Hobby drivers aged about twelve and up want an electric off-road buggy, 1/10 size with all four wheels driven, that runs from the box on dirt, grass and gravel. They drive by radio, jump it, hit kerbs, and replace worn parts themselves. We need the complete chassis with its electrics. The painted body shell is a separate product that clips on.

We plan 30,000 cars a year. The works cost, electrics included and battery included, should stay under 75 euros. The car meets dust, grit and damp grass at 0 to 40 °C, but is not driven through water. A knock on a front wheel must not strip the steering servo.

Drivers already own spares, so the car must accept these:

- Battery: 7.4 V hard-case pack, 138 x 47 x 25 mm, with a T-plug.
- Motor: 36 mm across, two M3 holes 25 mm apart, 3.175 mm shaft.
- Servo: standard size, 20 mm wide, ear holes 49.5 x 10 mm apart.
- Wheels: 12 mm hexagon drive, M4 nut.

| Target | Limit |
|---|---|
| Length x width x height, wheels straight | 450 x 280 x 190 mm at most |
| Mass with battery, without shell | 2.0 kg at most |
| Ground clearance at ride height, between the wheels | 18 mm at least |
| Wheel travel | 20 mm at least |
| Steering, each way, both front wheels | 20 degrees at least |
| Wheel speed, wheels off the ground | 45 km/h at least |
| Running time per charge | 15 minutes at least |
| Landing load, upward on any one wheel | 60 N |

# The design

**What a landing and a full trigger do**

The car may weigh 2 kg, so 60 N on one wheel is three times its whole weight. The wheel moves about 1.6 mm for each millimetre of shock, so the shock and its tower see 60 x 1.63 = 98 N.

I choose a motor of 3,300 rpm per volt. It gives 60 / (2π x 3,300) = 2.9 mN m per ampere, or 0.17 N m at 58 A. These two loads size most of the car.

**Two gear stages to reach the speed**

At 7.4 V the motor turns at 24,400 rpm. With 86 mm tyres, a single 38:13 bevel stage would give 135 km/h and too little pull to climb out of grass. I put a 64:26 spur pair ahead of it. The total is 2.46 x 2.92 = 7.2 to one, which gives 55 km/h with the wheels free.

The spur stage raises 0.17 N m to 0.42 N m on the centre shaft. If one axle has all the grip, its crown gear carries 0.42 x 38/13 = 1.23 N m. The spur teeth are module 0.6 and their centres stand 27.0 mm apart. The motor's slots allow 1 mm each way to set the mesh.

**Battery left, motor right, shaft between**

The centre shaft runs 51 mm above the ground, from one gearbox to the other. The pack could lie across the car, but only 19 mm is free under the shaft and the pack is 25 mm thick. It would have to ride above the shaft, about 20 mm higher than it does beside it.

So the pack lies lengthwise on the left, with the motor, controller and servo on the right. The sides nearly balance: 230 g at 38 mm on the left, against about 9.4 kg mm from the right-hand units.

**A tub closed by a deck**

A flat 3 mm aluminium plate of the same outline would weigh about 130 g more than a nylon floor. That takes most of the 200 g I have in hand, and it would still need separate battery fences. I mould a tub in PA6-GF30 instead, with a 3 mm floor, 10 mm sides, and the battery's ribs and fences in one piece.

A 2 mm deck of 6061 aluminium, 62 mm above the ground, ties the front gearbox, the steering posts and the motor mount. The gear cover carries that tie on to the rear gearbox. It is screwed to the gearbox, the motor mount and the tub, so it also holds the two spur gears in mesh when the tub twists.

**Wheels that stay upright over 24 mm**

A swing arm alone would be the cheapest suspension. With a 65 mm arm, though, the wheel would tilt with the arm through about 22 degrees. An upper link above each arm keeps it nearly upright, and its turnbuckle sets the camber.

Each shock has a 16 mm stroke, which gives about 20 mm of wheel travel upward and 4 mm downward. The lowest point of the body, the bumper's tongue, stands 23.5 mm up. On level ground it still has about 3 mm left when the shocks reach their stop.

The shocks are aluminium tubes with a 9.4 mm bore, filled with oil under a rubber diaphragm. The air above the diaphragm takes up the rod's volume. Each upper eye is pressed into its cap, so that it can't turn there.

**Half shafts that the price allows**

Constant-velocity joints would run evenly at full lock, but they need more machined parts at each wheel. I use plain half shafts of hardened C45, with a 6 mm ball and a 2 mm cross pin at each end, running in slotted cups. At 25 degrees the front wheel's speed ripples by up to 10 percent in each turn (1 / cos 25° = 1.10). I accept that for the cost target.

**Steering that gives before the servo does**

A servo linked straight to the wheels would take every kerb in its gears. Here it pushes the right-hand of two cranks through a saver: a V-shaped cam with 45 degree flanks, held shut by a spring set to 73 N. A drag bar turns the left crank.

The flanks bear about 6.4 mm from the axis, so the saver opens at 73 N x 6.4 mm = 0.47 N m before friction, and I estimate up to 0.9 N m with it. At the servo that is 0.9 x 19 / 24.5 = 0.7 N m, and I choose a 1 N m servo. Steering itself I take as 0.4 N m at the crank. The king pins lean back 8 degrees, so the wheels tend to come back to straight.

**Which process makes what**

- At 30,000 cars a year, moulds pay for themselves, above all when one moulding serves several places. One arm fits all four corners, and one pair of gearbox halves fits both ends. The hub carriers need a right and a left, because the king pins lean. Mouldings ask for even walls, mostly 2 to 3 mm, and about a degree of draft.
- Rod ends and shock eyes are unfilled PA6, which stretches over a ball. The wing and bumpers are PP.
- The deck, towers and braces are blanked from 6061 strip, so they are flat with rounded corners.
- The motor mount is die cast. It sits against the motor and holds tapped threads.
- The spur pair is pressed from powder. The bevel gears are moulded in metal, with teeth that open along the axis.
- Cups, axles and input shafts are turned from free-cutting steel. Ball studs and turnbuckles are cold headed with rolled threads.

**Bought parts**

The motor, servo, 60 A controller, receiver, 3,500 mAh pack and T-plugs are bought. So are the sixteen ball bearings, in only two sizes. The king pins and the drag bar swing slowly through small angles, so turned brass bushes are enough there. The hand transmitter and the charger are not part of this design.

**Order of assembly**

1. Screw the motor, on its mount, to the tub.
2. Build the rear gearbox with its tower, arms, hubs, shocks and wing frame. Slide it in from behind and fit the gear cover.
3. Fit the steering posts, cranks and drag bar, then lay in the centre shaft.
4. Slide in the finished front end, which traps the shaft.
5. Add the track rods, servo, electrics and battery posts, then the deck, bumpers and wing.
6. Fit the wheels, the battery and its strap.

**Check against the brief**

| Target | Verdict |
|---|---|
| Size | Met: 404 x 250 x 168 mm (limit 450 x 280 x 190); about 4 mm higher with the suspension hanging |
| Mass | Met: 1.8 kg (limit 2.0), 0.55 kg of it bought units |
| Clearance | Met: 21.8 mm (limit 18), under the arms' outer ends |
| Wheel travel | Met: about 24 mm (limit 20), front and rear |
| Steering | Not shown with play: about 25 degrees at the inner wheel and 20.4 at the outer, both ways. The servo swings 26 degrees for a left bend but 27 for a right one. There, by the linkage's geometry, 26 would turn the cranks 19.6 degrees and the outer wheel only 19.8, while 27 turns them 20.3 and 20.4. The right knuckle and half shaft then bend only as far as the left ones do on a left bend. Play of 0.13 mm at a knuckle's 19 mm arm takes the 0.4 degrees to spare, so the stops and throw need more room |
| Wheel speed | Met: 55 km/h (limit 45) |
| Running time | To be tested: 3.5 Ah at an estimated 11 A is 19 minutes |
| Landing load | To be tested: bending in the arm is only about 11 MPa, but 98 N x 5.5 mm puts about 400 MPa on the M3 root of the shock's lower ball stud, which needs stronger steel than C10C. Not every piece in the path is worked out |
| Servo in a knock | To be tested: depends on friction in the saver, whose spring rises to about 100 N when fully open. The servo then bears 0.7 x 100 / 73 = 0.96 N m, and beyond that the saver is solid, so it needs more lift and a softer spring |
| Dust, damp, 0 to 40 °C | To be tested: the spur gears are covered and the bearings shielded |
| Spares | Met: battery bay 139 x 48 mm; motor, servo and wheel faces as given |
| Worn parts | Screws, clips and snap joints free most; glued tyres go with their rims |
| Body shell | Two posts are drilled for 1 mm clips; the fit is to be tried |
| Cost | Not costed, and must be before release, against 75 euros; shared mouldings, flat plates, plain half shafts and brass bushes serve it |

I accept the first and last of these weak spots; the others stay open:

- The 16 mm shock stroke and the steering lock, 20 degrees at the outer wheel, are modest for rough tracks, even once the lock has its room for play.
- The steering load asks 0.31 N m of the servo before friction. Friction in the linkage could raise that a good deal, and must be measured.
- The model has no fuse. A short ahead of the controller is unguarded, and the T-plug is the only disconnect. This need is missed and holds up the release: a fuse must go into the red lead, close behind the controller's T-plug, for a little more cost and mass. Tests must settle its rating, so that it carries the 58 A of full trigger and the higher surge of a start, but blows before the leads overheat. Its holder must then be chosen to suit, and the lead laid anew to make room for it.
- The gear cover clears the spur gear by about 0.65 mm at its tightest, and I estimate that tolerances can use nearly all of it, so its rear wall must move back.
- The lower king pin screws, like the upper ones, end 0.5 mm from the stub axles, so over-long screws would rub. Standard 9.5 mm ones may measure 10.3 mm, so these must be shorter.
- Only 0.84 mm of wall remains under the shock body's threads. A landing puts 98 N / 27 mm² = 3.6 MPa on it.

design.py (build123d, millimetres) builds the pieces and their assembly, and ends with product, the parts list, where each made piece names the folder of its shop programs. Its other words: bodies: what moves as one, the first standing still; joins: how the copies of a body hold; joints: a tree, each at 0 in the pose drawn; stops: copies that meet at the end of a range; loops: pins that close a linkage; couples: gears, screws, belts and cables; rolls: how it runs on the floor; springs: their two ends; cables: drawn only; order: each copy with the way it comes from, and how far; show: about six seconds of the product at work; along: threaded on before the wire is fixed; yearly: how many are made in a year; spec: the ratings, loads, sizes and flows of such a product. Part 1 of 3:

FILE: design.py
import math

from build123d import *


DRAFT = 1  # degrees, on mouldings
WALL = 2.4
PILOT, CLEAR, M3 = 2.3, 3.2, 3  # holes for 2.9 tapping screws, for passing screws, and tapped
BOSS, PILLAR_HOLE, SPARE = 6.4, 7.5, 2.5
PIN_HOLE, PIN_TIGHT = 3.1, 2.97  # where a 3 mm hinge pin turns, and where it is pressed in
PLAY = 0.1  # the least clearance of a moulded or sintered face

# Chassis. +x is forward, +y the car's left; u runs from an axle toward the nearer bumper.
AXLE_X = 137.5
CLEARANCE, FLOOR_T, TUB_WALL_H = 26, 3, 10
FLOOR = CLEARANCE + FLOOR_T
TUB_HALF, TUB_NOSE_HALF, TUB_END = 69, 20, 157
DECK_Z, DECK_T = 62, 2
DRIVE_Z = 51  # centre shaft and differentials
CORNERS = [(1, -1), (1, 1), (-1, -1), (-1, 1)]  # (end, side): front right, front left, rear right, rear left
ENDS = SIDES = (1, -1)

# Gears
MODULE, SPUR_TEETH, PINION_TEETH, GEAR_W = 0.6, 64, 26, 6
BEVEL_MODULE, CROWN_TEETH, BEVEL_TEETH, SIDE_TEETH, SPIDER_TEETH = 1, 38, 13, 13, 10
PINION_HUB, PINION_GRUB = (10, 6), 3.2
MESH = MODULE * (SPUR_TEETH + PINION_TEETH) / 2
MOTOR_DROP = 360 / SPUR_TEETH  # the motor lies this many degrees below the centre shaft
MOTOR_X = -89
MOTOR_Y, MOTOR_Z = -MESH * math.cos(math.radians(MOTOR_DROP)), DRIVE_Z - MESH * math.sin(math.radians(MOTOR_DROP))
MOTOR_HOLES, MOTOR_BOSS, MOTOR_SHAFT = 25, 13, 3.175  # the standard face of a 540 or 3650 motor
MOUNT_T, MESH_SET = 3, 1  # the motor shifts this far each way
MOUNT_SCREW_X, MOUNT_FEET, MOUNT_SHELF = -85, (-44.5, 8), (-6.5, 6.5)  # screws of the motor mount
MOUNT_TOP, COVER_T, COVER_BACK, COVER_ARCH = 66.5, 2, -106.4, 23.8
COVER_THIN = 1.4  # the cover's wall where it clears the spur's front face and the motor shaft's tip
COVER_SCREWS = [(-91.8, s * 12) for s in SIDES]
COVER_BOSSES = [(-99, -47.5), (-99, 25.5)]

# Gearbox and differential, from the differential's centre
BOX_R, BOX_HALF, BOX_NOSE = DRIVE_Z - FLOOR, 12.5, 31
BOX_SCREW_U, BOX_SCREW_Y, BOX_EAR_H = (-20, 15), 15.6, 4
DECK_SCREW_U, DECK_SCREW_Y = -28, 8.5
SMALL_BEARING, LARGE_BEARING = (5, 10, 4), (10, 15, 4)  # bore, outside, width
INPUT_BEARINGS, DIFF_BEARING, JOURNAL = (21.5, 27), 10, LARGE_BEARING[0] + 0.01
CASE_IN, CASE_OUT, CASE_HUB, CASE_SCREW_R, CASE_D, CASE_SPIGOT = 7.5, 9.6, 14.2, 10.2, 25, 1.5
CASE_PARTING = CASE_IN - 2 * CASE_SPIGOT  # the case is widest here, clear of the crown's seat
CROSS_D, CROSS_L = 3, 22
STEM, STEM_FLAT, STEM_FLAT_END, STEM_SEAL, SHIM_T = 5, 1.8, CASE_IN + 0.2, 7.4, 0.2
INPUT_FLAT, INPUT_FLATS = 2, (INPUT_BEARINGS[0] + 0.2, BOX_NOSE - 0.2)  # the flats run outward from these places
SIDE_FACE, SIDE_BACK, SPIDER_BACK, BEVEL_FACE, BEVEL_BACK, SPUR_HUB = 3.3, CASE_IN - SHIM_T - PLAY, CASE_IN - 0.08, 14.6, 19.7, 3.5
CUP_D, CUP_BORE, CUP_DEPTH, CUP_SLOT, SLOT_DEPTH, BONE_BALL = 10, 6.1, 7.4, 2.3, 6.8, 6
CLIP_SEAT, LARGE_CLIP_SEAT, CLIP_GROOVE = 2.3, 3.2, 0.7  # grooves for DIN 6799 clips
OUTPUT_BALL, OUTPUT_END, BONE_D, BONE_NECK, BONE_PIN_HOLE, BONE_PIN_L = 19.5, 23.5, 4, 9, 1.98, 9.8
CENTRE_CUP_L, CENTRE_CUP_FLOOR, CENTRE_CUP_BALL, CENTRE_SLOT, FLOAT, GRUB_AT = 17.5, 8.4, 13, 2.1, 1.5, 4
CUP_AT = {1: BOX_NOSE, -1: BOX_NOSE + SPUR_HUB + GEAR_W}  # where the centre cups begin
CENTRE_BALL = {e: e * (AXLE_X - CUP_AT[e] - CENTRE_CUP_BALL) for e in ENDS}

# Wheels, outward from the king pin
KING_Y, WHEEL_R, KNOB_H, KNOBS = 94.5, 43, 2, 44
TYRE_W = {1: 32, -1: 40}
RIM_FACE, RIM_R, RIM_LIP, SPOKES, SPOKE_BACK = 30, 28.5, 30.5, 5, 22
HUB_BEARINGS, HUB_END, HUB_INNER, HUB_R = (2, 11), 15, -3, 9.5  # a large and a small bearing, and their barrel
HEX_AF, HEX_AT, HEX_END, DRIVE_PIN_AT, WHEEL_NUT_AT = 12, 15.5, 20.5, 17, 23.5  # the standard 12 mm hex of 1/10 wheels
HEX_TIPS = 12.4  # across two blunted corners, which leave the gate's scar room in the rim
BONE_L = math.hypot(KING_Y - OUTPUT_BALL, DRIVE_Z - WHEEL_R)

# Suspension
PIVOT_Y, PIVOT_Z, ARM_L, ARM_T, ARM_DROOP = 21, 34, 65, 7, 7.5
ARM_BACK, ARM_FRONT, ARM_STUD, HUB_HALF = -16.8, 11.8, 52, 6.5
OUTER_Y, OUTER_Z = PIVOT_Y + ARM_L * math.cos(math.radians(ARM_DROOP)), PIVOT_Z - ARM_L * math.sin(math.radians(ARM_DROOP))
HUB_PIN, HUB_EAR = (OUTER_Y - KING_Y, OUTER_Z - WHEEL_R), (-9.5, 18)  # (outward, up) from the king pin
JAW_IN, JAW_OUT, JAW_ROOT, KNUCKLE_ARM, LEVER_T, CASTER = 12.1, 14.7, -7, 19, 4.4, 8  # carrier and knuckle; the king pin leans back by the caster
KING_HOLE = 4.1
BRACE_U, BRACE_T = 18.1, 2.5
INNER_PIN_GRIP, OUTER_PIN_GRIP = 43.8, 2 * ARM_FRONT + 0.2
TOWER_T, TOWER_X = 3, {1: 123, -1: -AXLE_X - 3}  # their rear faces
TOWER_SCREWS = {1: (7.5, 76), -1: (16.5, 69.5)}  # (y, z)
FRONT_MOUNT_T, FRONT_MOUNT_TOP = 2.5, 92  # the front body mount, between tower and gearbox
LINK_HOLE, SHOCK_Y, SHOCK_Z = (29, 66.5), 30, 99.5
BALL, STUD_H, LONG_STUD_H, STUD_THREAD, STUD_AF, STUD_NECK = 5.8, 5.5, 14, 6.5, 6, 3.7
ROD_END_L, ROD_END_HOLE, LINK_AF, LINK_HEX = 17, 9, 5, 6
BUSH_D, BUSH_L, BUSH_FLANGE = 4, 3, 0.6  # king pin and drag bar bushes
TURNBUCKLES = {"Camber": 38, "Track": 54, "Servo": 24}

# Shock, down from its top ball. Oil fills it up to a diaphragm, and the air over that takes up the rod
CAP_TOP, EYE_FLANGE, BODY_TOP, CAP_END, RING_END = 6.3, 7.8, 9.8, 15, 17.7
BODY_D, SHOCK_BORE, BORE_END, BODY_END, NOSE_D, NOSE_END, FINE = 12, 9.4, 40, 42, 8, 47, 0.75
GLAND_END, PISTON_AT, PISTON_T, ROD_TOP, SEAT_DROP, SEAT_NOSE = 48.2, 34.4, 2.5, 29.5, 3.5, 6.5
CAP_AF, CAP_HOLE, ROD_HOLE, ROD_SEAL_D = 14, 9.6, 3.1, 5.4
EYE_END, DIAPHRAGM_LIP, DIAPHRAGM_T, DIAPHRAGM_END, BORE_LEAD = 9, 1, 0.8, 14.5, 0.1
ROD_GROOVE, SEAL_SEAT, RELIEF, NOSE_RELIEF = PISTON_AT + PISTON_T - ROD_TOP - 0.1, 1.9, 1.3, 1.5

# Steering
POST_X, POST_Y, POST_D = 83, 23, 5
CRANK_Z, CRANK_BAR, CRANK_ARM, CAM_Z, CAM_H, CRANK_BORE = 36, 12.5, 21, 34.5, 4, 8.4  # cam and drag bar
CRANK_FOOT = CAM_Z - LEVER_T
SAVER_TOP, SAVER_ARM, SAVER_NUT, SAVER_NUT_T = 54, 24.5, 58.5, 2.5
SAVER_SEAT, SAVER_LIFT = 46.5, 2.7  # the servo saver's spring, and its lift until it meets the nut
SERVO_X, SERVO_Y, SERVO_W, HORN_L, HORN_AT = 39, -39.4, 20, 19, 13.6
SERVO_EARS, SERVO_HOLES, SERVO_EAR_T = (-14.65, 34.85), (5, 15), 2.5  # standard servo: holes 49.5 by 10
SERVO_POST_T, SERVO_FOOT, WASHER_T, HORN_T = 6.5, 10.5, 0.5, 4

# Wing, battery and electrics
WING_AT, WING_PITCH, WING_HALF, WING_T, WING_PEG = (-155, 0, 128.5), 16, 78, 2, -17
WING_SCREWS, WING_RIBS = [(-2, -15.5), (-24, -22)], (-39, 0, 39)
STAY_Y, STAY_T, STAY_SCREWS, BODY_MOUNT_T = 14, 4, (82, 95), 8.5
PEG_D, CLIP_WIRE = 4.4, 1
BATTERY, BATTERY_X, BATTERY_Y, BAY_RIB, BAY_FENCE = (138, 47, 25), -3, 38, 4.6, 13
HOLDER_X, HOLDER_SCREW, STRAP_H = 73, 11, 6
STRAP_Z = FLOOR + BAY_RIB + BATTERY[2] + 0.4
AERIAL_X, AERIAL_SCREW_Y, AERIAL_Y = -6, -6, 5
SWITCH_AT, ESC_AT, RECEIVER_AT = (-65, -60, FLOOR), (-3, -39, FLOOR), (51, -28.5, FLOOR + SERVO_W)

X, Y, Z = Vector(1, 0, 0), Vector(0, 1, 0), Vector(0, 0, 1)
KING_UP, KING_AHEAD = Z.rotate(Axis.Y, -CASTER), X.rotate(Axis.Y, -CASTER)
CUT, KEEP = Mode.SUBTRACT, Mode.INTERSECT


def frame(at, z, x=(1, 0.001, 0)):
    """A place with its z along z and its x as near to x as may be."""
    z, x = Vector(z).normalized(), Vector(x)
    return Plane(Vector(at), x_dir=x - z * x.dot(z), z_dir=z).location


def point(place, x=0, y=0, z=0):
    return (place * Pos(x, y, z)).position


def way(place):
    return place.z_axis.direction


def corner(e, s, u, y, z):
    return Vector(e * (AXLE_X + u), s * y, z)


def arm_place(e, s):
    along = corner(e, s, 0, OUTER_Y, OUTER_Z) - corner(e, s, 0, PIVOT_Y, PIVOT_Z)
    return frame(corner(e, s, 0, PIVOT_Y, PIVOT_Z), along.cross(e * X), along)


WING = Pos(WING_AT) * Rot(0, WING_PITCH, 0)
SHOCK_FOOT = point(arm_place(1, 1), ARM_STUD, ARM_FRONT + STUD_H)
SHOCK_L = (Vector(TOWER_X[1] + TOWER_T + LONG_STUD_H, SHOCK_Y, SHOCK_Z) - SHOCK_FOOT).length
SHOCK_HOLE = {1: (SHOCK_Y, SHOCK_Z),  # the rear hole suits a shock of the same length
              -1: (SHOCK_Y, SHOCK_FOOT.Z + math.sqrt(SHOCK_L ** 2 - (SHOCK_FOOT.Y - SHOCK_Y) ** 2 - (SHOCK_FOOT.X + TOWER_X[-1] - LONG_STUD_H) ** 2))}
SEAT_AT = SHOCK_L - ROD_END_L
ROD_L = round(SEAT_AT + 7 - ROD_TOP)
SPRING_L = SEAT_AT + SEAT_DROP - RING_END
DECK_SCREWS, BRIDGE_SCREWS = ([(e * (AXLE_X + DECK_SCREW_U), s * DECK_SCREW_Y) for s in SIDES] for e in ENDS)
SHELF_SCREWS = [(MOUNT_SCREW_X, y) for y in MOUNT_SHELF]
POSTS = [(POST_X, -POST_Y), (POST_X, POST_Y)]
BOX_INNER, BOX_OUTER = ([(e * (AXLE_X + u), s * BOX_SCREW_Y) for e, s in CORNERS] for u in BOX_SCREW_U)
TUB_TAPPING = [*BOX_INNER, *COVER_BOSSES, *[(SERVO_X + x, SERVO_Y + SERVO_FOOT) for x in SERVO_EARS],
               *[(BATTERY_X + e * HOLDER_X, BATTERY_Y + s * HOLDER_SCREW) for e, s in CORNERS]]
TUB_MACHINE = [*[(MOUNT_SCREW_X, y) for y in MOUNT_FEET], *POSTS]


# Features that many pieces share. Each adds to, or cuts from, the piece being built.

def outline(corners, r=0):
    """A face through (x, y) or (x, y, radius) corners."""
    clockwise = sum(a[0] * b[1] - a[1] * b[0] for a, b in zip(corners, [*corners[1:], corners[0]])) < 0
    with BuildSketch() as sketch:
        Polygon(*[c[:2] for c in corners[::-1 if clockwise else 1]], align=None)
        for x, y, *own in corners:
            if radius := own[0] if own else r:
                fillet(min(sketch.vertices(), key=lambda v: math.hypot(v.X - x, v.Y - y)), radius)
    return sketch.face()


def mirrored(half):
    return [*half, *[(-x, *rest) for x, *rest in reversed(half)]]


def oblong(x0, x1, y0, y1, r=0):
    return outline([(x0, y0), (x1, y0), (x1, y1), (x0, y1)], r)


def hexagon(af, turn=0):
    with BuildSketch() as sketch:
        RegularPolygon(af / 2, 6, major_radius=False, rotation=turn)
    return sketch.face()


def eyes(*circles):
    """The outline of a lever round two (x, y, radius) circles."""
    (a, ra), (b, rb) = [(Vector(x, y), r) for x, y, r in circles]
    along = (b - a).normalized()
    left, right = [along.rotate(Axis.Z, s * math.degrees(math.acos((ra - rb) / (b - a).length))) for s in SIDES]
    with BuildSketch() as sketch:
        with BuildLine():
            ThreePointArc(a + left * ra, a - along * ra, a + right * ra)
            Line(a + right * ra, b + right * rb)
            ThreePointArc(b + right * rb, b + along * rb, b + left * rb)
            Line(b + left * rb, a + left * ra)
        make_face()
    return sketch.face()


def pad(face, z0, z1, on=Plane.XY, mode=Mode.ADD, taper=DRAFT):
    """An extrusion that has the face's size at z0 and narrows toward z1."""
    with BuildPart() as body:
        extrude(face, z1 - z0, dir=Z)
        if taper:
            draft(body.faces().sort_by(Axis.Z)[1:-1], Plane.XY, math.copysign(taper, z1 - z0))
    add(on.offset(z0) * body.part, mode=mode)


def slab(face, half, on=Plane.XY, taper=DRAFT):
    for s in SIDES:
        pad(face, 0, s * half, on, taper=taper)


def window(face, half, on=Plane.XY):
    for s in SIDES:
        pad(face, s * half, 0, on, CUT)


def spin(profile, at=Location(), mode=Mode.ADD):
    """A body of revolution through (r, z) corners."""
    with BuildPart() as body:
        revolve(Plane.XZ * outline(profile))
    add(body.part.moved(at), mode=mode)


def boss(d, a, b, mode=Mode.ADD, taper=DRAFT):
    """A round boss, d across at a, that narrows toward b."""
    run = Vector(b) - Vector(a)
    spin([(0, 0), (d / 2, 0), (d / 2 - run.length * math.tan(math.radians(taper)), run.length), (0, run.length)], frame(a, run), mode)


def hole(d, a, b):
    boss(d, a, b, CUT, 0)


def pilot(a, b, d=PILOT):
    """A cored hole for a tapping screw."""
    boss(d + 0.1, a, b, CUT, 0.6)


def countersink(at, d=CLEAR, head=6.2):
    spin([(0, 0), (head / 2, 0), (d / 2, (head - d) / 2), (d / 2, 4), (0, 4)], at, CUT)


def cut_box(x0, x1, y0, y1, z0, z1):
    pad(oblong(x0, x1, y0, y1), z0, z1, mode=CUT, taper=0)


def d_hole(d, flat, z0, z1, both=False):
    """The bore for a shaft with one flat, or with two."""
    with BuildSketch() as sketch:
        Circle((d + PLAY) / 2)
        add(oblong(-d, d, -flat - PLAY / 2 if both else -d, flat + PLAY / 2), mode=KEEP)
    pad(sketch.face(), z0, z1, mode=CUT, taper=0)


def vault(r, half, at=Location(), mode=Mode.ADD):
    """Half a cylinder that lies along y on z = 0, with drafted ends."""
    with BuildPart() as body:
        Cylinder(r, 2 * half + 2, rotation=(90, 0, 0))
        pad(oblong(-r - 1, r + 1, -half, half), 0, r + 1, mode=KEEP)
    add(body.part.moved(at), mode=mode)


def tooth_gap(pitch_r, module, angle, addendum, dedendum, backlash):
    """The gap between two involute teeth, about +x, drawn from the pitch point."""
    base = pitch_r * math.cos(math.radians(angle))
    involute = lambda r: math.tan(a := math.acos(min(base / r, 1))) - a
    half = lambda r: (math.pi * module / 2 + backlash) / (2 * pitch_r) + involute(r) - involute(pitch_r)
    radii = (pitch_r - dedendum * module, pitch_r, pitch_r + (addendum + 0.1) * module)
    flank = [(r * math.cos(half(r)) - pitch_r, r * math.sin(half(r))) for r in radii]
    other = [(x, -y) for x, y in flank]
    with BuildSketch() as sketch:
        with BuildLine():
            ThreePointArc(*flank)
            Polyline(flank[2], (2 * module, flank[2][1]), (2 * module, other[2][1]), other[2])
            ThreePointArc(*other)
            Line(other[0], flank[0])
        make_face()
    return sketch.face()


def spur_outline(teeth):
    r = MODULE * teeth / 2
    gap = tooth_gap(r, MODULE, 20, 1, 1.25, 0.06)
    with BuildSketch() as sketch:
        Circle(r + MODULE)
        with PolarLocations(r, teeth):
            add(gap, mode=CUT)
    return sketch.face()


def back_cone(teeth, mate, back):
    """(r, z) of a bevel gear's outer tooth tips, and of its back cone at z = back; the apex is at the origin."""
    cone, r, z = math.atan2(teeth, mate), BEVEL_MODULE * teeth / 2, BEVEL_MODULE * mate / 2
    return (r + 0.9 * BEVEL_MODULE * math.cos(cone), z - 0.9 * BEVEL_MODULE * math.sin(cone)), (r - (back - z) / math.tan(cone), back)


def bevel(teeth, mate, front, back):
    """Straight bevel teeth, 25 degrees pressure angle, with a gap on +x."""
    cone, heel = math.atan2(teeth, mate), Vector(teeth, 0, mate) * BEVEL_MODULE / 2
    tip, rear = back_cone(teeth, mate, back)
    spin([(0, front), (front * tip[0] / tip[1], front), tip, rear, (0, back)])
    gaps = [frame(heel * k, heel, X) * tooth_gap(k * heel.X / math.cos(cone), k * BEVEL_MODULE, 25, 0.9, 1.15, k * 0.14) for k in (0.45, 1.1)]
    cutter = loft(gaps, ruled=True, mode=Mode.PRIVATE)
    with PolarLocations(0, teeth):
        add(cutter, mode=CUT)


# Frame

TUB_OUTLINE = [(x, y, r) for y, x, r in mirrored([(TUB_NOSE_HALF, TUB_END, 3), (TUB_NOSE_HALF, 115, 4), (44, 100, 6), (TUB_HALF, 68, 8),
                                                  (TUB_HALF, -85, 5), (47, -110, 5), (TUB_NOSE_HALF, -117, 4), (TUB_NOSE_HALF, -TUB_END, 3)])]


def make_tub():
    x0, x1, y0, y1 = [c + s * (size / 2 + 0.5) for c, size in ((BATTERY_X, BATTERY[0]), (BATTERY_Y, BATTERY[1])) for s in (-1, 1)]
    with BuildPart() as tub:
        pad(outline(TUB_OUTLINE), 0, TUB_WALL_H)
        with BuildSketch(mode=Mode.PRIVATE) as inside:
            offset(outline(TUB_OUTLINE), -WALL)
        pad(inside.face(), TUB_WALL_H, FLOOR_T, mode=CUT)
        for e, half in zip(ENDS, (40, 27)):  # open toward the gearboxes
            pad(oblong(0, e * (TUB_END + 1), -half, half), TUB_WALL_H, FLOOR_T, mode=CUT)
        for y in (y0 - 2, y1):  # fences and ribs of the battery bay
            pad(oblong(x0, x1, y, y + 2), FLOOR_T, FLOOR_T + BAY_RIB + BAY_FENCE, taper=0.5)
        for k in range(6):
            x = x0 + 7 + k * 25
            pad(oblong(x - 0.9, x + 0.9, y0 - 1, y1 + 1), FLOOR_T, FLOOR_T + BAY_RIB)
        for spots, head in ((TUB_TAPPING, 5.7), (TUB_MACHINE, 6.8)):
            with Locations(*spots):
                countersink(Location(), head=head)
        with Locations(*BOX_OUTER):
            Hole(CLEAR / 2)
    return tub.part


def deck_outline():
    return [(x, y, r) for y, x, r in mirrored([(13, 113.5, 3), (28.5, 87, 5), (28.5, 78, 5), (12, 70, 6), (12, -70, 10), (14, -78, 5), (14, MOTOR_X + 0.2, 3)])]


DECK_SLOTS, DECK_SLOT_W, DECK_WINDOW_R = [(-72, -50), (-38, -16), (6, 35), (47, 72)], 7, 1.5
DECK_WINDOWS = [[(86, s * 2.5), (104, s * 2.5), (86, s * 18)] for s in SIDES]
DECK_HOLES = [*DECK_SCREWS, *SHELF_SCREWS, *POSTS, (AERIAL_X, AERIAL_SCREW_Y), (AERIAL_X, AERIAL_Y)]


def make_deck():
    with BuildPart() as deck:
        with BuildSketch():
            add(outline(deck_outline()))
            for a, b in DECK_SLOTS:
                with Locations(((a + b) / 2, 0)):
                    SlotCenterToCenter(b - a, DECK_SLOT_W, mode=CUT)
            for corners in DECK_WINDOWS:
                add(outline(corners, DECK_WINDOW_R), mode=CUT)
            with Locations(*DECK_HOLES):
                Circle(CLEAR / 2, mode=CUT)
        extrude(amount=DECK_T)
    return deck.part


TOWER_OUTLINE = {
    1: mirrored([(13, 70.5, 1.5), (13, 63, 1.5), (35, 60.5, 3), (38, 68, 3), (30, 75, 6), (28, 89.5, 5), (35, 93.5, 3), (35.5, 106.5, 4), (17.5, 103.5, 3), (15.5, 81.5, 5)]),
    -1: mirrored([(13, 73.5, 1.5), (13, 64, 1.5), (33, 61.5, 3), (35.5, 69, 3), (26.5, 78, 6), (26.5, 90, 4), (35, 95, 3), (35.5, 107.5, 4), (17.5, 101.5, 4), (9, 99, 2), (7, 90, 2)])}
TOWER_SPARE = {1: [(22.5, 99.5), (25.5, 94.5), (22.5, 87), (21.5, 79), (23, 69)], -1: [(23.5, 98.5), (21, 89), (22.5, 72)]}  # left untapped
TOWER_WINDOW = ((-4, 82), (4, 82), 5)

def tower_holes(e):
    """Tapped, clearance and spare holes."""
    tapped = [LINK_HOLE] + [TOWER_SCREWS[e]] * (e < 0)
    clear = [TOWER_SCREWS[e]] if e > 0 else [(STAY_Y, z) for z in STAY_SCREWS]
    return mirrored(tapped), mirrored([*clear, SHOCK_HOLE[e]]), mirrored(TOWER_SPARE[e])


def make_tower(e):
    with BuildPart() as tower:
        pad(outline(TOWER_OUTLINE[e]), 0, TOWER_T, taper=0)
        for spots, d in zip(tower_holes(e), (M3, CLEAR, SPARE)):
            with Locations(*spots):
                Hole(d / 2)
        if e < 0:
            pad(eyes(*[(*end, TOWER_WINDOW[2] / 2) for end in TOWER_WINDOW[:2]]), 0, TOWER_T, mode=CUT, taper=0)
    return tower.part


def make_front_tower():
    return make_tower(1)


def make_rear_tower():
    return make_tower(-1)

BRACE_OUTLINE = mirrored([(PIVOT_Y + 4.5, -4.2, 3), (PIVOT_Y + 4.5, 4.2, 3)])


def make_brace():
    with BuildPart() as brace:
        pad(outline(BRACE_OUTLINE), 0, BRACE_T, taper=0)
        with Locations(*mirrored([(PIVOT_Y, 0)])):
            Hole(CLEAR / 2)
    return brace.part


BUMPER_TONGUE = 9


def bumper_side(out):
    """The bumper's side view in (u, z), filled from behind to a distance from the middle of its wall."""
    with BuildLine() as middle:
        edge = Line((BUMPER_TONGUE, CLEARANCE - WALL / 2 - 0.13), (20, CLEARANCE - WALL / 2))
        for end in ((28, 31.5), (29, 59), (11, 76.7)):
            edge = TangentArc(edge @ 1, end, tangent=edge % 1)
    tongue, *bends = [[e @ t + (e % t).cross(Z) * out for t in (0, 0.5, 1)] for e in middle.edges().sort_by(Axis.Y)]
    with BuildSketch() as sketch:
        with BuildLine():
            for three in bends:
                ThreePointArc(*three)
            Polyline(bends[-1][2], (-20, bends[-1][2].Y + 1), (-20, tongue[0].Y), tongue[0], tongue[2])
        make_face()
    return extrude(Plane.XZ * sketch.face(), 50, both=True, mode=Mode.PRIVATE)


def make_bumper():
    with BuildPart() as oval:
        with BuildSketch(Plane.YZ.offset(20)):
            with Locations((0, 54)):
                Ellipse(20, 14)
        extrude(amount=15)
        add(bumper_side(WALL / 2 - 0.7), mode=CUT)
    with BuildPart() as bumper:
        add(bumper_side(WALL / 2))
        add(bumper_side(-WALL / 2), mode=CUT)
        pad(outline(mirrored([(22, 20), (32.5, 50, 50), (22.5, 82)])), 33, 5.5, Plane.YZ, KEEP)
        cut_box(0, BUMPER_TONGUE, -40, 40, 0, FLOOR)
        add(oval.part, mode=CUT)
        for s in SIDES:
            countersink(Pos(BOX_SCREW_U[1], s * BOX_SCREW_Y, CLEARANCE - WALL - 0.2), head=6.1)
    return bumper.part


WING_PLATE = [(5.5, 0, 0), (5, 13, 2), (-5, 18, 10), (-64, 23.5, 3), (-69.5, 0, 0), (-65, -22, 4), (-26, -22, 2), (-17, -14.5, 12), (-7, -11, 10), (3, -10.5, 3)]
WING_FLOOR, WING_FLAP = -37, [(-42, 5), (-51, 8.8), (-58.5, 16.5)]


def under_flap():
    (x, z), middle, top = WING_FLAP
    return extrude(Plane.XZ * outline([(WING_FLOOR, 0), (x, z + 0.6), (middle[0], middle[1] + 0.6), top, (top[0] - 0.3, 0)]), WING_HALF - WALL / 2, both=True, mode=Mode.PRIVATE)


def make_wing():
    with BuildPart() as cheeks:  # under the flap the draft runs the other way
        for s in SIDES:
            pad(oblong(-65, -30, s * (WING_HALF - WALL - 0.25), s * WING_HALF), 17, -1)
        add(under_flap(), mode=KEEP)
    with BuildPart() as plate:
        slab(oblong(-75, 10, -WALL / 2, WALL / 2), 25, taper=0.5)
        extrude(Plane.XZ * outline(WING_PLATE), 2, both=True, mode=KEEP)
    span = WING_HALF - WALL / 2
    with BuildPart() as wing:
        with Locations((0, span), (0, -span)):
            add(plate.part)
        with BuildSketch(Plane.XZ):
            add(outline([(0, 0), (-0.3, WING_T, 1.2), (WING_FLOOR + 0.3, WING_T), (WING_FLOOR, 0)]))
            with BuildLine():
                under = ThreePointArc(*WING_FLAP)
                over = ThreePointArc(*[(x + dx, z + dz) for (x, z), (dx, dz) in zip(WING_FLAP, [(-0.1, 1.9), (0.9, 1.6), (1.4, 1.2)])])
                for t in (0, 1):
                    Line(under @ t, over @ t)
            make_face()
        extrude(amount=span, both=True)
        add(cheeks.part)
        for y in WING_RIBS:
            extrude(Plane.XZ.offset(-y) * outline([(-30.5, 0), (WING_FLOOR, 0), (-45, 6.5), (-41, 6.5)]), 0.9, both=True)
        with Locations(*[(WING_PEG, s * (STAY_Y + STAY_T)) for s in SIDES]):
            Hole(PEG_D / 2 + 0.1)
    return wing.part


STAY_BOLTS = [((p := point(WING, x, 0, z)).X - TOWER_X[-1], p.Z) for x, z in WING_SCREWS]


def make_wing_stay():
    with BuildPart() as stay:
        slab(outline([(0, 78.5), (0, 103), (-17, 119, 3), (-48, 119, 3), (-48, 112, 3), (-29, 99.5, 3), (-28, 93, 3), (-14, 78.5, 4)]), STAY_T / 2)
        for corners in ([(-20, 109), (-20.5, 101.5), (-3.5, 101.5), (-13.5, 111)], [(-24.5, 111.5), (-41, 111.5), (-24.5, 101)], [(-13, 94), (-24, 94), (-13, 83)]):
            window(outline(corners, 0.8), STAY_T / 2)
        for z in STAY_SCREWS:
            boss(BOSS, (0, z, 0), (-10.5, z, 0))
            hole(PILOT, (0, z, 0), (-9, z, 0))
        with Locations(*STAY_BOLTS):
            Hole(CLEAR / 2)
    return stay.part


def peg(foot, top, up, across):
    """A peg with a cross hole for a body clip, just over the piece that it holds."""
    spin([(0, -0.5), (PEG_D / 2, -0.5), (PEG_D / 2, top + 3), (1.2, top + 4.5), (0, top + 4.5)], frame(foot, up, across))
    at = Vector(foot) + up * (top + 0.55)
    hole(CLIP_WIRE + 0.3, at - across * 3, at + across * 3)


def make_wing_mount():
    with BuildPart() as mount:
        slab(outline([(-1, 0), (-33, 0), (-33, -4, 2), (-28, -27.5, 4), (3, -19, 4)]), STAY_T / 2)
        window(outline([(-6, -4.5), (-27.5, -4.5), (-24.5, -17), (-6.5, -12)], 1.5), STAY_T / 2)
        peg((WING_PEG, 0, 0), WING_T, Y, Z)
        with Locations(*WING_SCREWS):
            Hole(CLEAR / 2)
    return mount.part


def pillar(d, length):
    with BuildPart() as post:
        spin([(0, 0), (d / 2, 0, 0), (d / 2, length), (0, length)])
        chamfer(post.edges().filter_by(GeomType.CIRCLE), 0.2)
        hole(M3, (0, 0, 0), (0, 0, PILLAR_HOLE))
        hole(M3, (0, 0, length), (0, 0, length - PILLAR_HOLE))
    return post.part


def make_wing_post():
    return pillar(6, 2 * STAY_Y - STAY_T)


def make_body_mount():
    low, high = STAY_SCREWS
    with BuildPart() as mount:
        slab(outline(mirrored([(7, low - 2), (STAY_Y + 1, low - 2), (STAY_Y + 1, high + 2), (STAY_Y - 2, high + 2), (6, low + 9)])), 1.25)
        window(outline(mirrored([(6.5, low - 4), (6.5, low + 4)]), 1.5), 1.25)
        for x, z in mirrored([(STAY_Y, low), (STAY_Y, high)]):
            boss(BOSS, (x, z, 0), (x, z, 2.5))
            boss(BOSS, (x, z, 0), (x, z, 2.5 - BODY_MOUNT_T))
            with Locations((x, z)):
                Hole(CLEAR / 2)
        spin([(0, low + 6), (2.3, low + 6), (2.3, 102), (1.5, 103), (0, 103)], Rot(-90, 0, 0))
        with Locations((0, 94.5), (0, 99)):
            Hole(0.65)
    return mount.part


def make_front_body_mount():
    y, z = TOWER_SCREWS[1]
    neck = z + 6.5
    with BuildPart() as mount:
        slab(outline(mirrored([(y + 4, z - 5, 2), (y + 4, z + 4, 2), (2, neck + 1)])), FRONT_MOUNT_T / 2)
        spin([(0, neck), (3, neck), (3, neck + 2.5), (PEG_D / 2, neck + 2.5), (PEG_D / 2, FRONT_MOUNT_TOP - 1), (1.4, FRONT_MOUNT_TOP), (0, FRONT_MOUNT_TOP)], Rot(-90, 0, 0))
        with Locations(*mirrored([(y, z)])):
            Hole(CLEAR / 2)
        with Locations((0, FRONT_MOUNT_TOP - 4.5)):
            Hole((CLIP_WIRE + 0.3) / 2)
    return mount.part


def make_battery_holder():
    top = STRAP_Z + STRAP_H - WING_T - FLOOR
    with BuildPart() as holder:
        pad(oblong(-1.5, 1.5, -HOLDER_SCREW, HOLDER_SCREW), 0, top, taper=0.5)
        extrude(Plane.YZ * outline(mirrored([(HOLDER_SCREW + 1, 0), (HOLDER_SCREW - 2, 9), (3.5, top)])), 3, both=True, mode=KEEP)
        boss(PEG_D + 0.6, (0, 0, 0), (0, 0, top), taper=0.5)
        peg((0, 0, top), WING_T, Z, Y)
        pilot((0, 0, 0), (0, 0, 12), 2)
        for s in SIDES:
            boss(BOSS, (0, s * HOLDER_SCREW, 0), (0, s * HOLDER_SCREW, 9.5))
            pilot((0, s * HOLDER_SCREW, 0), (0, s * HOLDER_SCREW, 8))
    return holder.part


def make_battery_strap():
    half = [(HOLDER_X + 6, 6, 5), (50, 9.5, 30), (22, 18, 10)]
    with BuildPart() as strap:
        pad(outline(mirrored([*[(x, -y, r) for x, y, r in reversed(half)], *half])), 0, WING_T)
        for s in SIDES:
            pad(oblong(-66, 66, s * 5.5 - 0.8, s * 5.5 + 0.8), 0, WING_T - STRAP_H)
            pad(outline(mirrored([(22, s * 4), (17, s * 13)]), 1), WING_T, WING_T - 0.7, mode=CUT)
            pad(outline([(s * 28, -7), (s * 66, -2.5), (s * 66, 2.5), (s * 28, 7)], 1), WING_T, WING_T - 0.7, mode=CUT)
        with Locations(*mirrored([(HOLDER_X, 0)])):
            Hole(PEG_D / 2 + 0.15)
    return strap.part


def make_aerial_mount():
    with BuildPart() as mount:
        pad(eyes((0, AERIAL_SCREW_Y, 4.5), (0, AERIAL_Y, 4.5)), 0, 2.5)
        boss(5.4, (0, AERIAL_Y, 2), (0, AERIAL_Y, 8))
        boss(3, (0, AERIAL_Y, 0), (0, AERIAL_Y, -DECK_T))
        for y, d in ((AERIAL_SCREW_Y, CLEAR), (AERIAL_Y, 1.4)):
            with Locations((0, y)):
                Hole(d / 2)
    return mount.part


# Centre drive

def make_motor_mount():
    with BuildPart() as mount:
        pad(outline([(-48.5, FLOOR), (23.5, FLOOR), (23.5, MOUNT_TOP, 3), (-44, MOUNT_TOP, 3), (-44, 39, 2), (-48.5, 36, 1)]), 0, -MOUNT_T)
        for y in MOUNT_FEET:
            pad(oblong(y - 3.5, y + 3.5, FLOOR, FLOOR + 6), 0, 7.5)
            hole(M3, (y, FLOOR, MOUNT_SCREW_X - MOTOR_X), (y, FLOOR + 6, MOUNT_SCREW_X - MOTOR_X))
        pad(oblong(-10, 10, DECK_Z - 5, DECK_Z), 0, 7.5)
        for y in MOUNT_SHELF:
            hole(M3, (y, DECK_Z, MOUNT_SCREW_X - MOTOR_X), (y, DECK_Z - 5, MOUNT_SCREW_X - MOTOR_X))
        for x, y in COVER_SCREWS:
            pad(oblong(y - 3, y + 3, MOUNT_TOP - 10.5, MOUNT_TOP), 0, x - MOTOR_X - 3)
            hole(M3, (y, MOUNT_TOP, x - MOTOR_X), (y, MOUNT_TOP - 8.5, x - MOTOR_X))
        boss(11.5, (0, DRIVE_Z, 0), (0, DRIVE_Z, -MOUNT_T), CUT, -2)
        for z, r in ((0, MOTOR_BOSS / 2 + 0.4), *[(s * MOTOR_HOLES / 2, 1.7) for s in SIDES]):  # slots, to set the mesh
            pad(eyes(*[(MOTOR_Y + s * MESH_SET, MOTOR_Z + z, r) for s in SIDES]), -MOUNT_T, 0, mode=CUT, taper=2)
    return mount.part


BRIDGE_HALF, BRIDGE_T = 14, 3


def cover_room(inset, mode=Mode.ADD):
    top, front = MOUNT_TOP + COVER_T - inset, MOTOR_X - MOUNT_T - PLAY
    with BuildPart() as room:
        extrude(Plane.YZ.offset(-110) * outline([(-46 + inset, FLOOR), (24.2 - inset, FLOOR), (24.2 - inset, top, 3 - inset), (-46 + inset, top, 3 - inset)]), 20)
        pad(oblong(COVER_BACK + inset, front + inset, -45.9 + inset, 24.1 - inset), FLOOR, 80, mode=KEEP, taper=0.5)
    with BuildPart() as arch:
        Cylinder(COVER_ARCH - inset, 30, rotation=(0, 90, 0))
        pad(oblong(-5.7 + inset, 5.3 - min(inset, COVER_THIN), -25, 25), top - DRIVE_Z - 1, 30, mode=KEEP, taper=0.5)
    add([room.part, Pos(-AXLE_X + BOX_NOSE + SPUR_HUB + GEAR_W / 2, 0, DRIVE_Z) * arch.part], mode=mode)


def cover_inside(mode=CUT):
    cover_room(COVER_T, mode)
    pad(oblong(-94, -80, -43.85, 22.05), FLOOR, MOUNT_TOP, mode=mode, taper=0.5)  # open to the motor mount
    pad(oblong(-120, COVER_BACK + 0.3, -BRIDGE_HALF - PLAY, BRIDGE_HALF + PLAY), FLOOR, DECK_Z, mode=mode, taper=0.5)  # under the bridge
    pad(outline(mirrored([(5.5, FLOOR), (5, DRIVE_Z + 5, 4)])), -108, -102, Plane.YZ, mode, 0)  # over the spur's hub
    pad(oblong(COVER_BACK + COVER_THIN, MOTOR_X - 10, MOTOR_Y - 4, MOTOR_Y + 4, 0.5), FLOOR, MOTOR_Z + 4, mode=mode, taper=0.5)  # over the motor shaft's tip


def make_gear_cover():
    """It is screwed to the rear gearbox, the motor mount and the tub, and so keeps the two gears in mesh when the tub twists."""
    with BuildPart() as cover:
        cover_room(0)
        pad(oblong(-95, MOTOR_X, -42, 21, 1), MOUNT_TOP, MOUNT_TOP + COVER_T)
        pad(oblong(COVER_BACK, COVER_BACK + 1, -BRIDGE_HALF, BRIDGE_HALF), FLOOR, DECK_Z, taper=0)
        pad(oblong(-113, COVER_BACK + 1.5, -BRIDGE_HALF, BRIDGE_HALF, 1), DECK_Z, DECK_Z + BRIDGE_T)
        for y in (-BRIDGE_HALF + 1.2, 0, BRIDGE_HALF - 1.2):  # gussets of the bridge
            extrude(Plane.XZ.offset(-y) * outline([(-112.5, DECK_Z + 1), (-112.5, DECK_Z + BRIDGE_T + 0.5), (-106, MOUNT_TOP + COVER_T - 0.3), (-105, MOUNT_TOP + COVER_T - 0.3), (-105, DECK_Z + 1)]), 0.9, both=True)
        for (x, y), top in zip(COVER_BOSSES, (66, 39)):
            boss(7, (x, y, FLOOR), (x, y, top), taper=0.5)
            pilot((x, y, FLOOR), (x, y, FLOOR + 8))
        boss(4, (*COVER_BOSSES[0], 66), (*COVER_BOSSES[0], FLOOR + 12), CUT)
        for x, y in (*COVER_SCREWS, *BRIDGE_SCREWS):
            hole(CLEAR, (x, y, DECK_Z), (x, y, MOUNT_TOP + COVER_T))
        cover_inside()
    return cover.part


def make_spur_gear():
    with BuildPart() as spur:
        pad(spur_outline(SPUR_TEETH), SPUR_HUB, SPUR_HUB + GEAR_W, taper=0)
        boss(8.2, (0, 0, 0), (0, 0, SPUR_HUB), taper=0)
        with PolarLocations(11.5, 6):
            Hole(3.5)
        d_hole(SMALL_BEARING[0], INPUT_FLAT, 0, 12)
    return spur.part


def make_motor_pinion(tapped=True):
    with BuildPart() as pinion:
        pad(spur_outline(PINION_TEETH), PINION_HUB[1], PINION_HUB[1] + GEAR_W, taper=0)
        boss(PINION_HUB[0], (0, 0, 0), (0, 0, PINION_HUB[1]), taper=0)
        Hole(MOTOR_SHAFT / 2)
        if tapped:
            hole(M3, (0, 0, PINION_GRUB), (6, 0, PINION_GRUB))
    return pinion.part


def ball_end(d, neck, shank, at=Location()):
    """A ball about z = 0 with a flat tip, which runs at 45 degrees into its neck and on through the (r, z) corners of shank."""
    r, flat = d / 2, 1.3
    tip, blend = -math.sqrt(r * r - flat ** 2), r * math.sqrt(0.5)
    with BuildPart() as end:
        with BuildSketch(Plane.XZ):
            with BuildLine():
                ThreePointArc((flat, tip), (r, 0), (blend, blend))
                Polyline((blend, blend), (neck / 2, 2 * blend - neck / 2), *shank, (0, tip), (flat, tip))
            make_face()
        revolve()
    add(end.part.moved(at))


def dogbone(length, neck, shaft):
    with BuildPart() as bone:
        ball_end(BONE_BALL, neck, [(neck / 2, 6), (shaft / 2, BONE_NECK), (shaft / 2, length / 2), (0, length / 2)])
        hole(BONE_PIN_HOLE, (-4, 0, 0), (4, 0, 0))
        mirror(about=Plane.XY.offset(length / 2))
    return bone.part


def make_centre_shaft():
    return dogbone(CENTRE_BALL[1] - CENTRE_BALL[-1], 4, BONE_BALL)


def make_dogbone():
    return dogbone(BONE_L, 3.2, BONE_D)


def slot(z0, z1, width=CUP_SLOT):
    cut_box(-7, 7, -width / 2, width / 2, z0, z1)


def make_centre_cup():
    r, bore = CUP_D / 2, SMALL_BEARING[0] / 2
    with BuildPart() as cup:
        spin([(bore, 0), (3.4, 0), (r, 1), (r, CENTRE_CUP_L - 0.3), (r - 0.3, CENTRE_CUP_L), (CUP_BORE / 2, CENTRE_CUP_L), (CUP_BORE / 2, CENTRE_CUP_FLOOR), (bore, CENTRE_CUP_FLOOR)])
        slot(CENTRE_CUP_BALL - 1 - FLOAT, CENTRE_CUP_L, CENTRE_SLOT)
        hole(M3, (0, 0, GRUB_AT), (0, 6, GRUB_AT))
    return cup.part


def input_shaft(e):
    r, start, end = SMALL_BEARING[0] / 2 - 0.005, BEVEL_FACE - 1.5, CUP_AT[e] + 7.5
    with BuildPart() as shaft:
        spin([(0, start), (r - 0.2, start), (r, start + 0.2), (r, BEVEL_FACE - CLIP_GROOVE), (LARGE_CLIP_SEAT / 2, BEVEL_FACE - CLIP_GROOVE), (LARGE_CLIP_SEAT / 2, BEVEL_FACE), (r, BEVEL_FACE), (r, end - 0.3), (r - 0.3, end), (0, end)])
        cut_box(-3, 3, INPUT_FLAT, 3, start, INPUT_FLATS[0])
        cut_box(-3, 3, INPUT_FLAT, 3, INPUT_FLATS[1], end)
    return shaft.part


def make_front_input_shaft():
    return input_shaft(1)


def make_rear_input_shaft():
    return input_shaft(-1)


# Gearbox: the halves part on the level of both shafts, so that every lug draws

def gearbox_outside():
    vault(BOX_R, BOX_HALF)
    vault(9.5, 20)
    vault(10.3, 6, Pos(-17, 0) * Rot(0, 0, 90))
    vault(7.3, 6, Pos(6 - BOX_NOSE, 0) * Rot(0, 0, 90))


def gearbox_room(mode=CUT):
    vault(BOX_R - 2, BOX_HALF - 2, mode=mode)
    reach = DIFF_BEARING + LARGE_BEARING[2] + PLAY
    boss(LARGE_BEARING[1], (0, -reach, 0), (0, reach, 0), mode, 0)
    boss(13, (0, -21, 0), (0, 21, 0), mode, 0)
    (near, far), seat = INPUT_BEARINGS, SMALL_BEARING[1] / 2
    spin([(0, 10), (8.3, 10), (8.3, near - 0.9), (seat, near - 0.8), (seat, near + 4), (4.2, near + 4), (4.2, far), (seat, far), (seat, BOX_NOSE + 1), (0, BOX_NOSE + 1)], Rot(0, -90, 0), mode)


def make_gearbox_base():
    """Drawn upside down, as it lies in its mould."""
    pin = DRIVE_Z - PIVOT_Z
    with BuildPart() as base:
        gearbox_outside()
        pad(oblong(-BOX_NOSE, WALL - BOX_NOSE, -7, 7), 0, BOX_R, taper=0.5)  # props the nose, and shuts the gear cover's slot
        for u in BOX_SCREW_U:
            for s in SIDES:
                pad(oblong(u - BOSS / 2, u + BOSS / 2, s * 10.5, s * (PIVOT_Y + 4), 1), 0, BOX_R)
                pad(oblong(u - 1.3, u + 1.3, s * 18.8, s * (PIVOT_Y + 2), 0.6), 0, pin - 4, mode=CUT)
                for mouth, floor in ((0, 10), (BOX_R, BOX_R - 9)):
                    pilot((u, s * BOX_SCREW_Y, mouth), (u, s * BOX_SCREW_Y, floor))
                hole(PIN_HOLE, (u - 4, s * PIVOT_Y, pin), (u + 4, s * PIVOT_Y, pin))
        gearbox_room()
    return base.part


FRONT_LUG = TOWER_X[1] - FRONT_MOUNT_T - AXLE_X
TOWER_LUGS = [(1, FRONT_LUG + 1, PILOT), (-1, 1, CLEAR)]  # which tower, where its holes begin, and their size

def make_gearbox_top():
    lug = FRONT_LUG
    with BuildPart() as top:
        gearbox_outside()
        pad(oblong(lug - 4.3, lug + 0.17, -11.5, 11.5, 1), 0, 29, taper=0.5)  # carries the front tower
        for s in SIDES:
            y, z = TOWER_SCREWS[1]
            pad(oblong(lug - 6.8, lug - 2, s * (y - 3.2), s * (y + 3.2), 1), 0, 28.5, taper=0.5)  # a column for its screw, cored from inside
            pad(oblong(lug - 4.7, lug - 1.8, s * (y - 1.4), s * (y + 1.4), 0.6), 0, z - DRIVE_Z - 3.2, mode=CUT, taper=0.5)
            pad(oblong(-4.3, 0.1, s * 11, s * 20, 1), 0, 22, taper=0.5)  # carries the rear tower
            for e, u, d in TOWER_LUGS:
                y, z = TOWER_SCREWS[e]
                hole(d, (u, s * y, z - DRIVE_Z), (u - 8, s * y, z - DRIVE_Z))
            for u in BOX_SCREW_U:
                pad(oblong(u - BOSS / 2, u + BOSS / 2, s * 9, s * (BOX_SCREW_Y + BOSS / 2), 1), 0, BOX_EAR_H)
                hole(CLEAR, (u, s * BOX_SCREW_Y, 0), (u, s * BOX_SCREW_Y, BOX_EAR_H))
            foot = Vector(DECK_SCREW_U, s * DECK_SCREW_Y, 0)
            boss(6, foot, foot + Z * (DECK_Z - DRIVE_Z))
            pilot(foot + Z * (DECK_Z - DRIVE_Z), foot + Z * 2)
        gearbox_room()
    return top.part


def make_bevel_pinion():
    with BuildPart() as pinion:
        bevel(BEVEL_TEETH, CROWN_TEETH, BEVEL_FACE, BEVEL_BACK)
        boss(6.8, (0, 0, BEVEL_BACK), (0, 0, INPUT_BEARINGS[0]))
        d_hole(SMALL_BEARING[0], INPUT_FLAT, 10, 25)
    return pinion.part

CASE_SCREWS = [Rot(0, 0, angle) * Pos(CASE_SCREW_R, 0) for angle in (30, 150, 210, 330)]  # clear of the spiders


def diff_hub(at):
    """Journal for the large bearing, with the bore and O-ring seat of an output cup."""
    spin([(0, CASE_OUT), (5.75, CASE_OUT), (5.75, DIFF_BEARING), (JOURNAL / 2, DIFF_BEARING), (JOURNAL / 2, CASE_HUB), (0, CASE_HUB)], at)
    spin([(0, 0), (STEM / 2 + 0.05, 0), (STEM / 2 + 0.05, CASE_HUB - SEAL_SEAT), (STEM_SEAL / 2, CASE_HUB - SEAL_SEAT), (STEM_SEAL / 2, CASE_HUB), (0, CASE_HUB)], at, CUT)


def make_crown_gear():
    seat = CASE_D / 2 + PLAY  # centres the case's rim
    with BuildPart() as crown:
        bevel(CROWN_TEETH, BEVEL_TEETH, 4.3, CASE_OUT)
        spin([(0, 0), (16, 0), (14, CASE_IN - CASE_SPIGOT), (seat, CASE_IN - CASE_SPIGOT), (seat, CASE_IN), (0, CASE_IN)], mode=CUT)
        diff_hub(Location())
        for s in SIDES:  # fingers that keep the cross pin down in the case's slots
            pad(oblong(-CROSS_D / 2 + 0.05, CROSS_D / 2 - 0.05, s * (CASE_IN + 0.2), s * (CROSS_L / 2 + 0.05)), CASE_IN, CROSS_D / 2 + PLAY, taper=0.5)
        for place in CASE_SCREWS:
            countersink(place * Pos(0, 0, CASE_OUT) * Rot(180, 0, 0), 2.3, 4)
    return crown.part


def make_diff_case():
    half, end = (CROSS_D + PLAY) / 2, CROSS_L / 2 + 2 * PLAY
    with BuildPart() as case:
        boss(CASE_D, (0, 0, CASE_PARTING), (0, 0, CASE_IN), taper=0.5)
        boss(CASE_D, (0, 0, CASE_PARTING), (0, 0, -3.5))
        boss(CASE_D - 2.6, (0, 0, 0), (0, 0, -CASE_OUT))
        with BuildSketch(mode=Mode.PRIVATE) as pocket:
            Circle(8.9)
            Rectangle(20, 2 * CASE_IN + 0.2, mode=KEEP)
            with Locations(*CASE_SCREWS):
                Circle(2.1, mode=CUT)
        pad(pocket.face(), CASE_IN, -CASE_IN, mode=CUT, taper=0.5)
        for place in CASE_SCREWS:
            pilot(point(place, z=CASE_IN), point(place, z=-0.5), 1.7)
        diff_hub(Rot(180, 0, 0))
        pad(oblong(-half - 0.07, half + 0.07, -end - 0.07, end + 0.07), CASE_IN, 0, mode=CUT, taper=0.5)  # blind slots, in whose round floors the cross pin beds
        hole(2 * half, (0, -end, 0), (0, end, 0))
    return case.part


def make_side_gear():
    with BuildPart() as gear:
        bevel(SIDE_TEETH, SPIDER_TEETH, SIDE_FACE, SIDE_BACK)
        d_hole(STEM, STEM_FLAT, 0, 10, both=True)
    return gear.part


def make_spider_gear():
    with BuildPart() as gear:
        bevel(SPIDER_TEETH, SIDE_TEETH, 4.2, SPIDER_BACK)
        hole(CROSS_D + PLAY, (0, 0, 0), (0, 0, 10))
    return gear.part


def cup_mouth(z, way, d=CUP_D):
    """(r, z) round a cup's mouth, from its outside to its floor."""
    return [(r, z + way * deep) for r, deep in ((d / 2, 0.3), (d / 2 - 0.3, 0), (CUP_BORE / 2 + 0.7, 0), (CUP_BORE / 2, 0.7), (CUP_BORE / 2, CUP_DEPTH), (0, CUP_DEPTH))]


def make_output_cup():
    r, back = STEM / 2 - 0.01, CASE_HUB + 0.1
    with BuildPart() as cup:
        spin([(0, 1.7), (r, 1.7), (r, SIDE_FACE - CLIP_GROOVE), (LARGE_CLIP_SEAT / 2, SIDE_FACE - CLIP_GROOVE), (LARGE_CLIP_SEAT / 2, SIDE_FACE), (r, SIDE_FACE), (r, back), (CUP_D / 2, back), *cup_mouth(OUTPUT_END, -1)])
        for s in SIDES:
            cut_box(-3, 3, s * STEM_FLAT, s * 3, 0, STEM_FLAT_END)
        slot(OUTPUT_END - SLOT_DEPTH, OUTPUT_END)
    return cup.part


# Hubs and wheels

AXLE_MOUTH, AXLE_COLLAR, AXLE_THREAD, DRIVE_PIN_HOLE = -3.2, 11, 20, 2.05


def make_stub_axle():
    (near, far), r, cup = HUB_BEARINGS, SMALL_BEARING[0] / 2 - 0.005, LARGE_BEARING[0] / 2 - 0.005
    end = near + LARGE_BEARING[2]
    with BuildPart() as axle:
        spin([(0, RIM_FACE), (1.6, RIM_FACE), (2, RIM_FACE - 0.4), (2, AXLE_THREAD), (r, AXLE_THREAD), (r, far - 0.2), (3.3, far - 0.2), (3.3, end + 1.7),
              (cup, end), (cup, near), (AXLE_COLLAR / 2, near), *cup_mouth(AXLE_MOUTH, 1, AXLE_COLLAR)])
        slot(AXLE_MOUTH, AXLE_MOUTH + SLOT_DEPTH)
        hole(DRIVE_PIN_HOLE, (0, -3, DRIVE_PIN_AT), (0, 3, DRIVE_PIN_AT))
    return axle.part


def make_wheel_hex():
    with BuildSketch() as flats:
        add(hexagon(HEX_AF, 30))
        Rectangle(2 * HEX_AF, HEX_TIPS, mode=KEEP)
    with BuildPart() as nut:
        slab(flats.face(), (HEX_END - HEX_AT) / 2, Plane.XY.offset((HEX_AT + HEX_END) / 2))
        boss(6.8, (0, 0, HEX_AT), (0, 0, HUB_END + 2 * PLAY))
        hole(5.1, (0, 0, 0), (0, 0, HEX_END))
        cut_box(-1.05, 1.05, -5.2, 5.2, HUB_END, DRIVE_PIN_AT + 1)
    return nut.part


def rim(e):
    inner, bore = RIM_FACE - TYRE_W[e] + 1, RIM_R - 1.8
    with BuildPart() as spoke:
        pad(outline([(7, -4.9), (RIM_R - 1, -1.9), (RIM_R - 1, 1.9), (7, 4.9)]), SPOKE_BACK, RIM_FACE - 1.5, taper=2)
        pad(outline([(10, -2.9), (RIM_R - 3, -0.5), (RIM_R - 3, 0.5), (10, 2.9)]), RIM_FACE - 1.5, SPOKE_BACK + 1.8, mode=CUT, taper=1)
    with BuildPart() as wheel:
        spin([(bore, SPOKE_BACK), (bore + 0.1, RIM_FACE - 1.4), (RIM_R, RIM_FACE - 1.2), (RIM_R + 0.2, RIM_FACE), (RIM_LIP - 0.1, RIM_FACE), (RIM_LIP, RIM_FACE - 1), (RIM_R, RIM_FACE - 1.3),
              (RIM_R, inner + 1.3), (RIM_LIP, inner + 1), (RIM_LIP - 0.1, inner), (bore + 0.6, inner)])
        spin([(2.1, HEX_AT + 0.5), (8.6, HEX_AT + 0.5), (8.8, SPOKE_BACK), (8.5, RIM_FACE - 2), (6.3, RIM_FACE - 2), (6.1, WHEEL_NUT_AT), (2.1, WHEEL_NUT_AT)])
        with PolarLocations(0, SPOKES):
            add(spoke.part)
        pad(hexagon(HEX_AF + 0.2, 30), HEX_AT + 0.5, HEX_END, mode=CUT, taper=0.5)
    return wheel.part


def make_front_rim():
    return rim(1)


def make_rear_rim():
    return rim(-1)


def tyre_section(e):
    """(r, z, radius) from the crown down the outside, and from the bead up the inside, for one half of the width."""
    h, crown = TYRE_W[e] / 2, WHEEL_R - KNOB_H
    return ([(crown, h - 6.6, 0), (crown - 1, h - 0.7, 0.8), (35.5, h + 0.2, 20), (RIM_LIP + 0.2, h - 0.6, 0), (RIM_LIP + 0.05, h - 1.5, 0), (RIM_R, h - 1.8, 0)],
            [(RIM_R, h - 4, 0), (35, h - 2, 4), (crown - 2.9, h - 3, 1.5), (crown - 2, h - 7, 8)])


def tyre(e):
    half = [c for part in tyre_section(e) for c in part]
    rows = TYRE_W[e] // 4 - 1
    with BuildPart() as knob:
        pad(oblong(-1.7, 1.7, -1.6, 1.6), -KNOB_H - 0.7, 0, Plane.YZ, taper=6)
    with BuildPart() as rubber:
        spin([*half, *[(r, -z, radius) for r, z, radius in reversed(half)]])
        with Locations(*[Rot(0, 0, (k + row / 2) * 360 / KNOBS) * Pos(WHEEL_R - 0.7 * (row in (0, rows - 1)), 0, (row - (rows - 1) / 2) * 4.3) for row in range(rows) for k in range(KNOBS)]):
            add(knob.part)
    return rubber.part


def make_front_tyre():
    return tyre(1)


def make_rear_tyre():
    return tyre(-1)


FOAM_D, FOAM_WALL = 76, 9.5


def foam(e):
    with BuildPart() as ring:
        Cylinder(FOAM_D / 2, TYRE_W[e] - 8)
        Hole(FOAM_D / 2 - FOAM_WALL)
    return ring.part
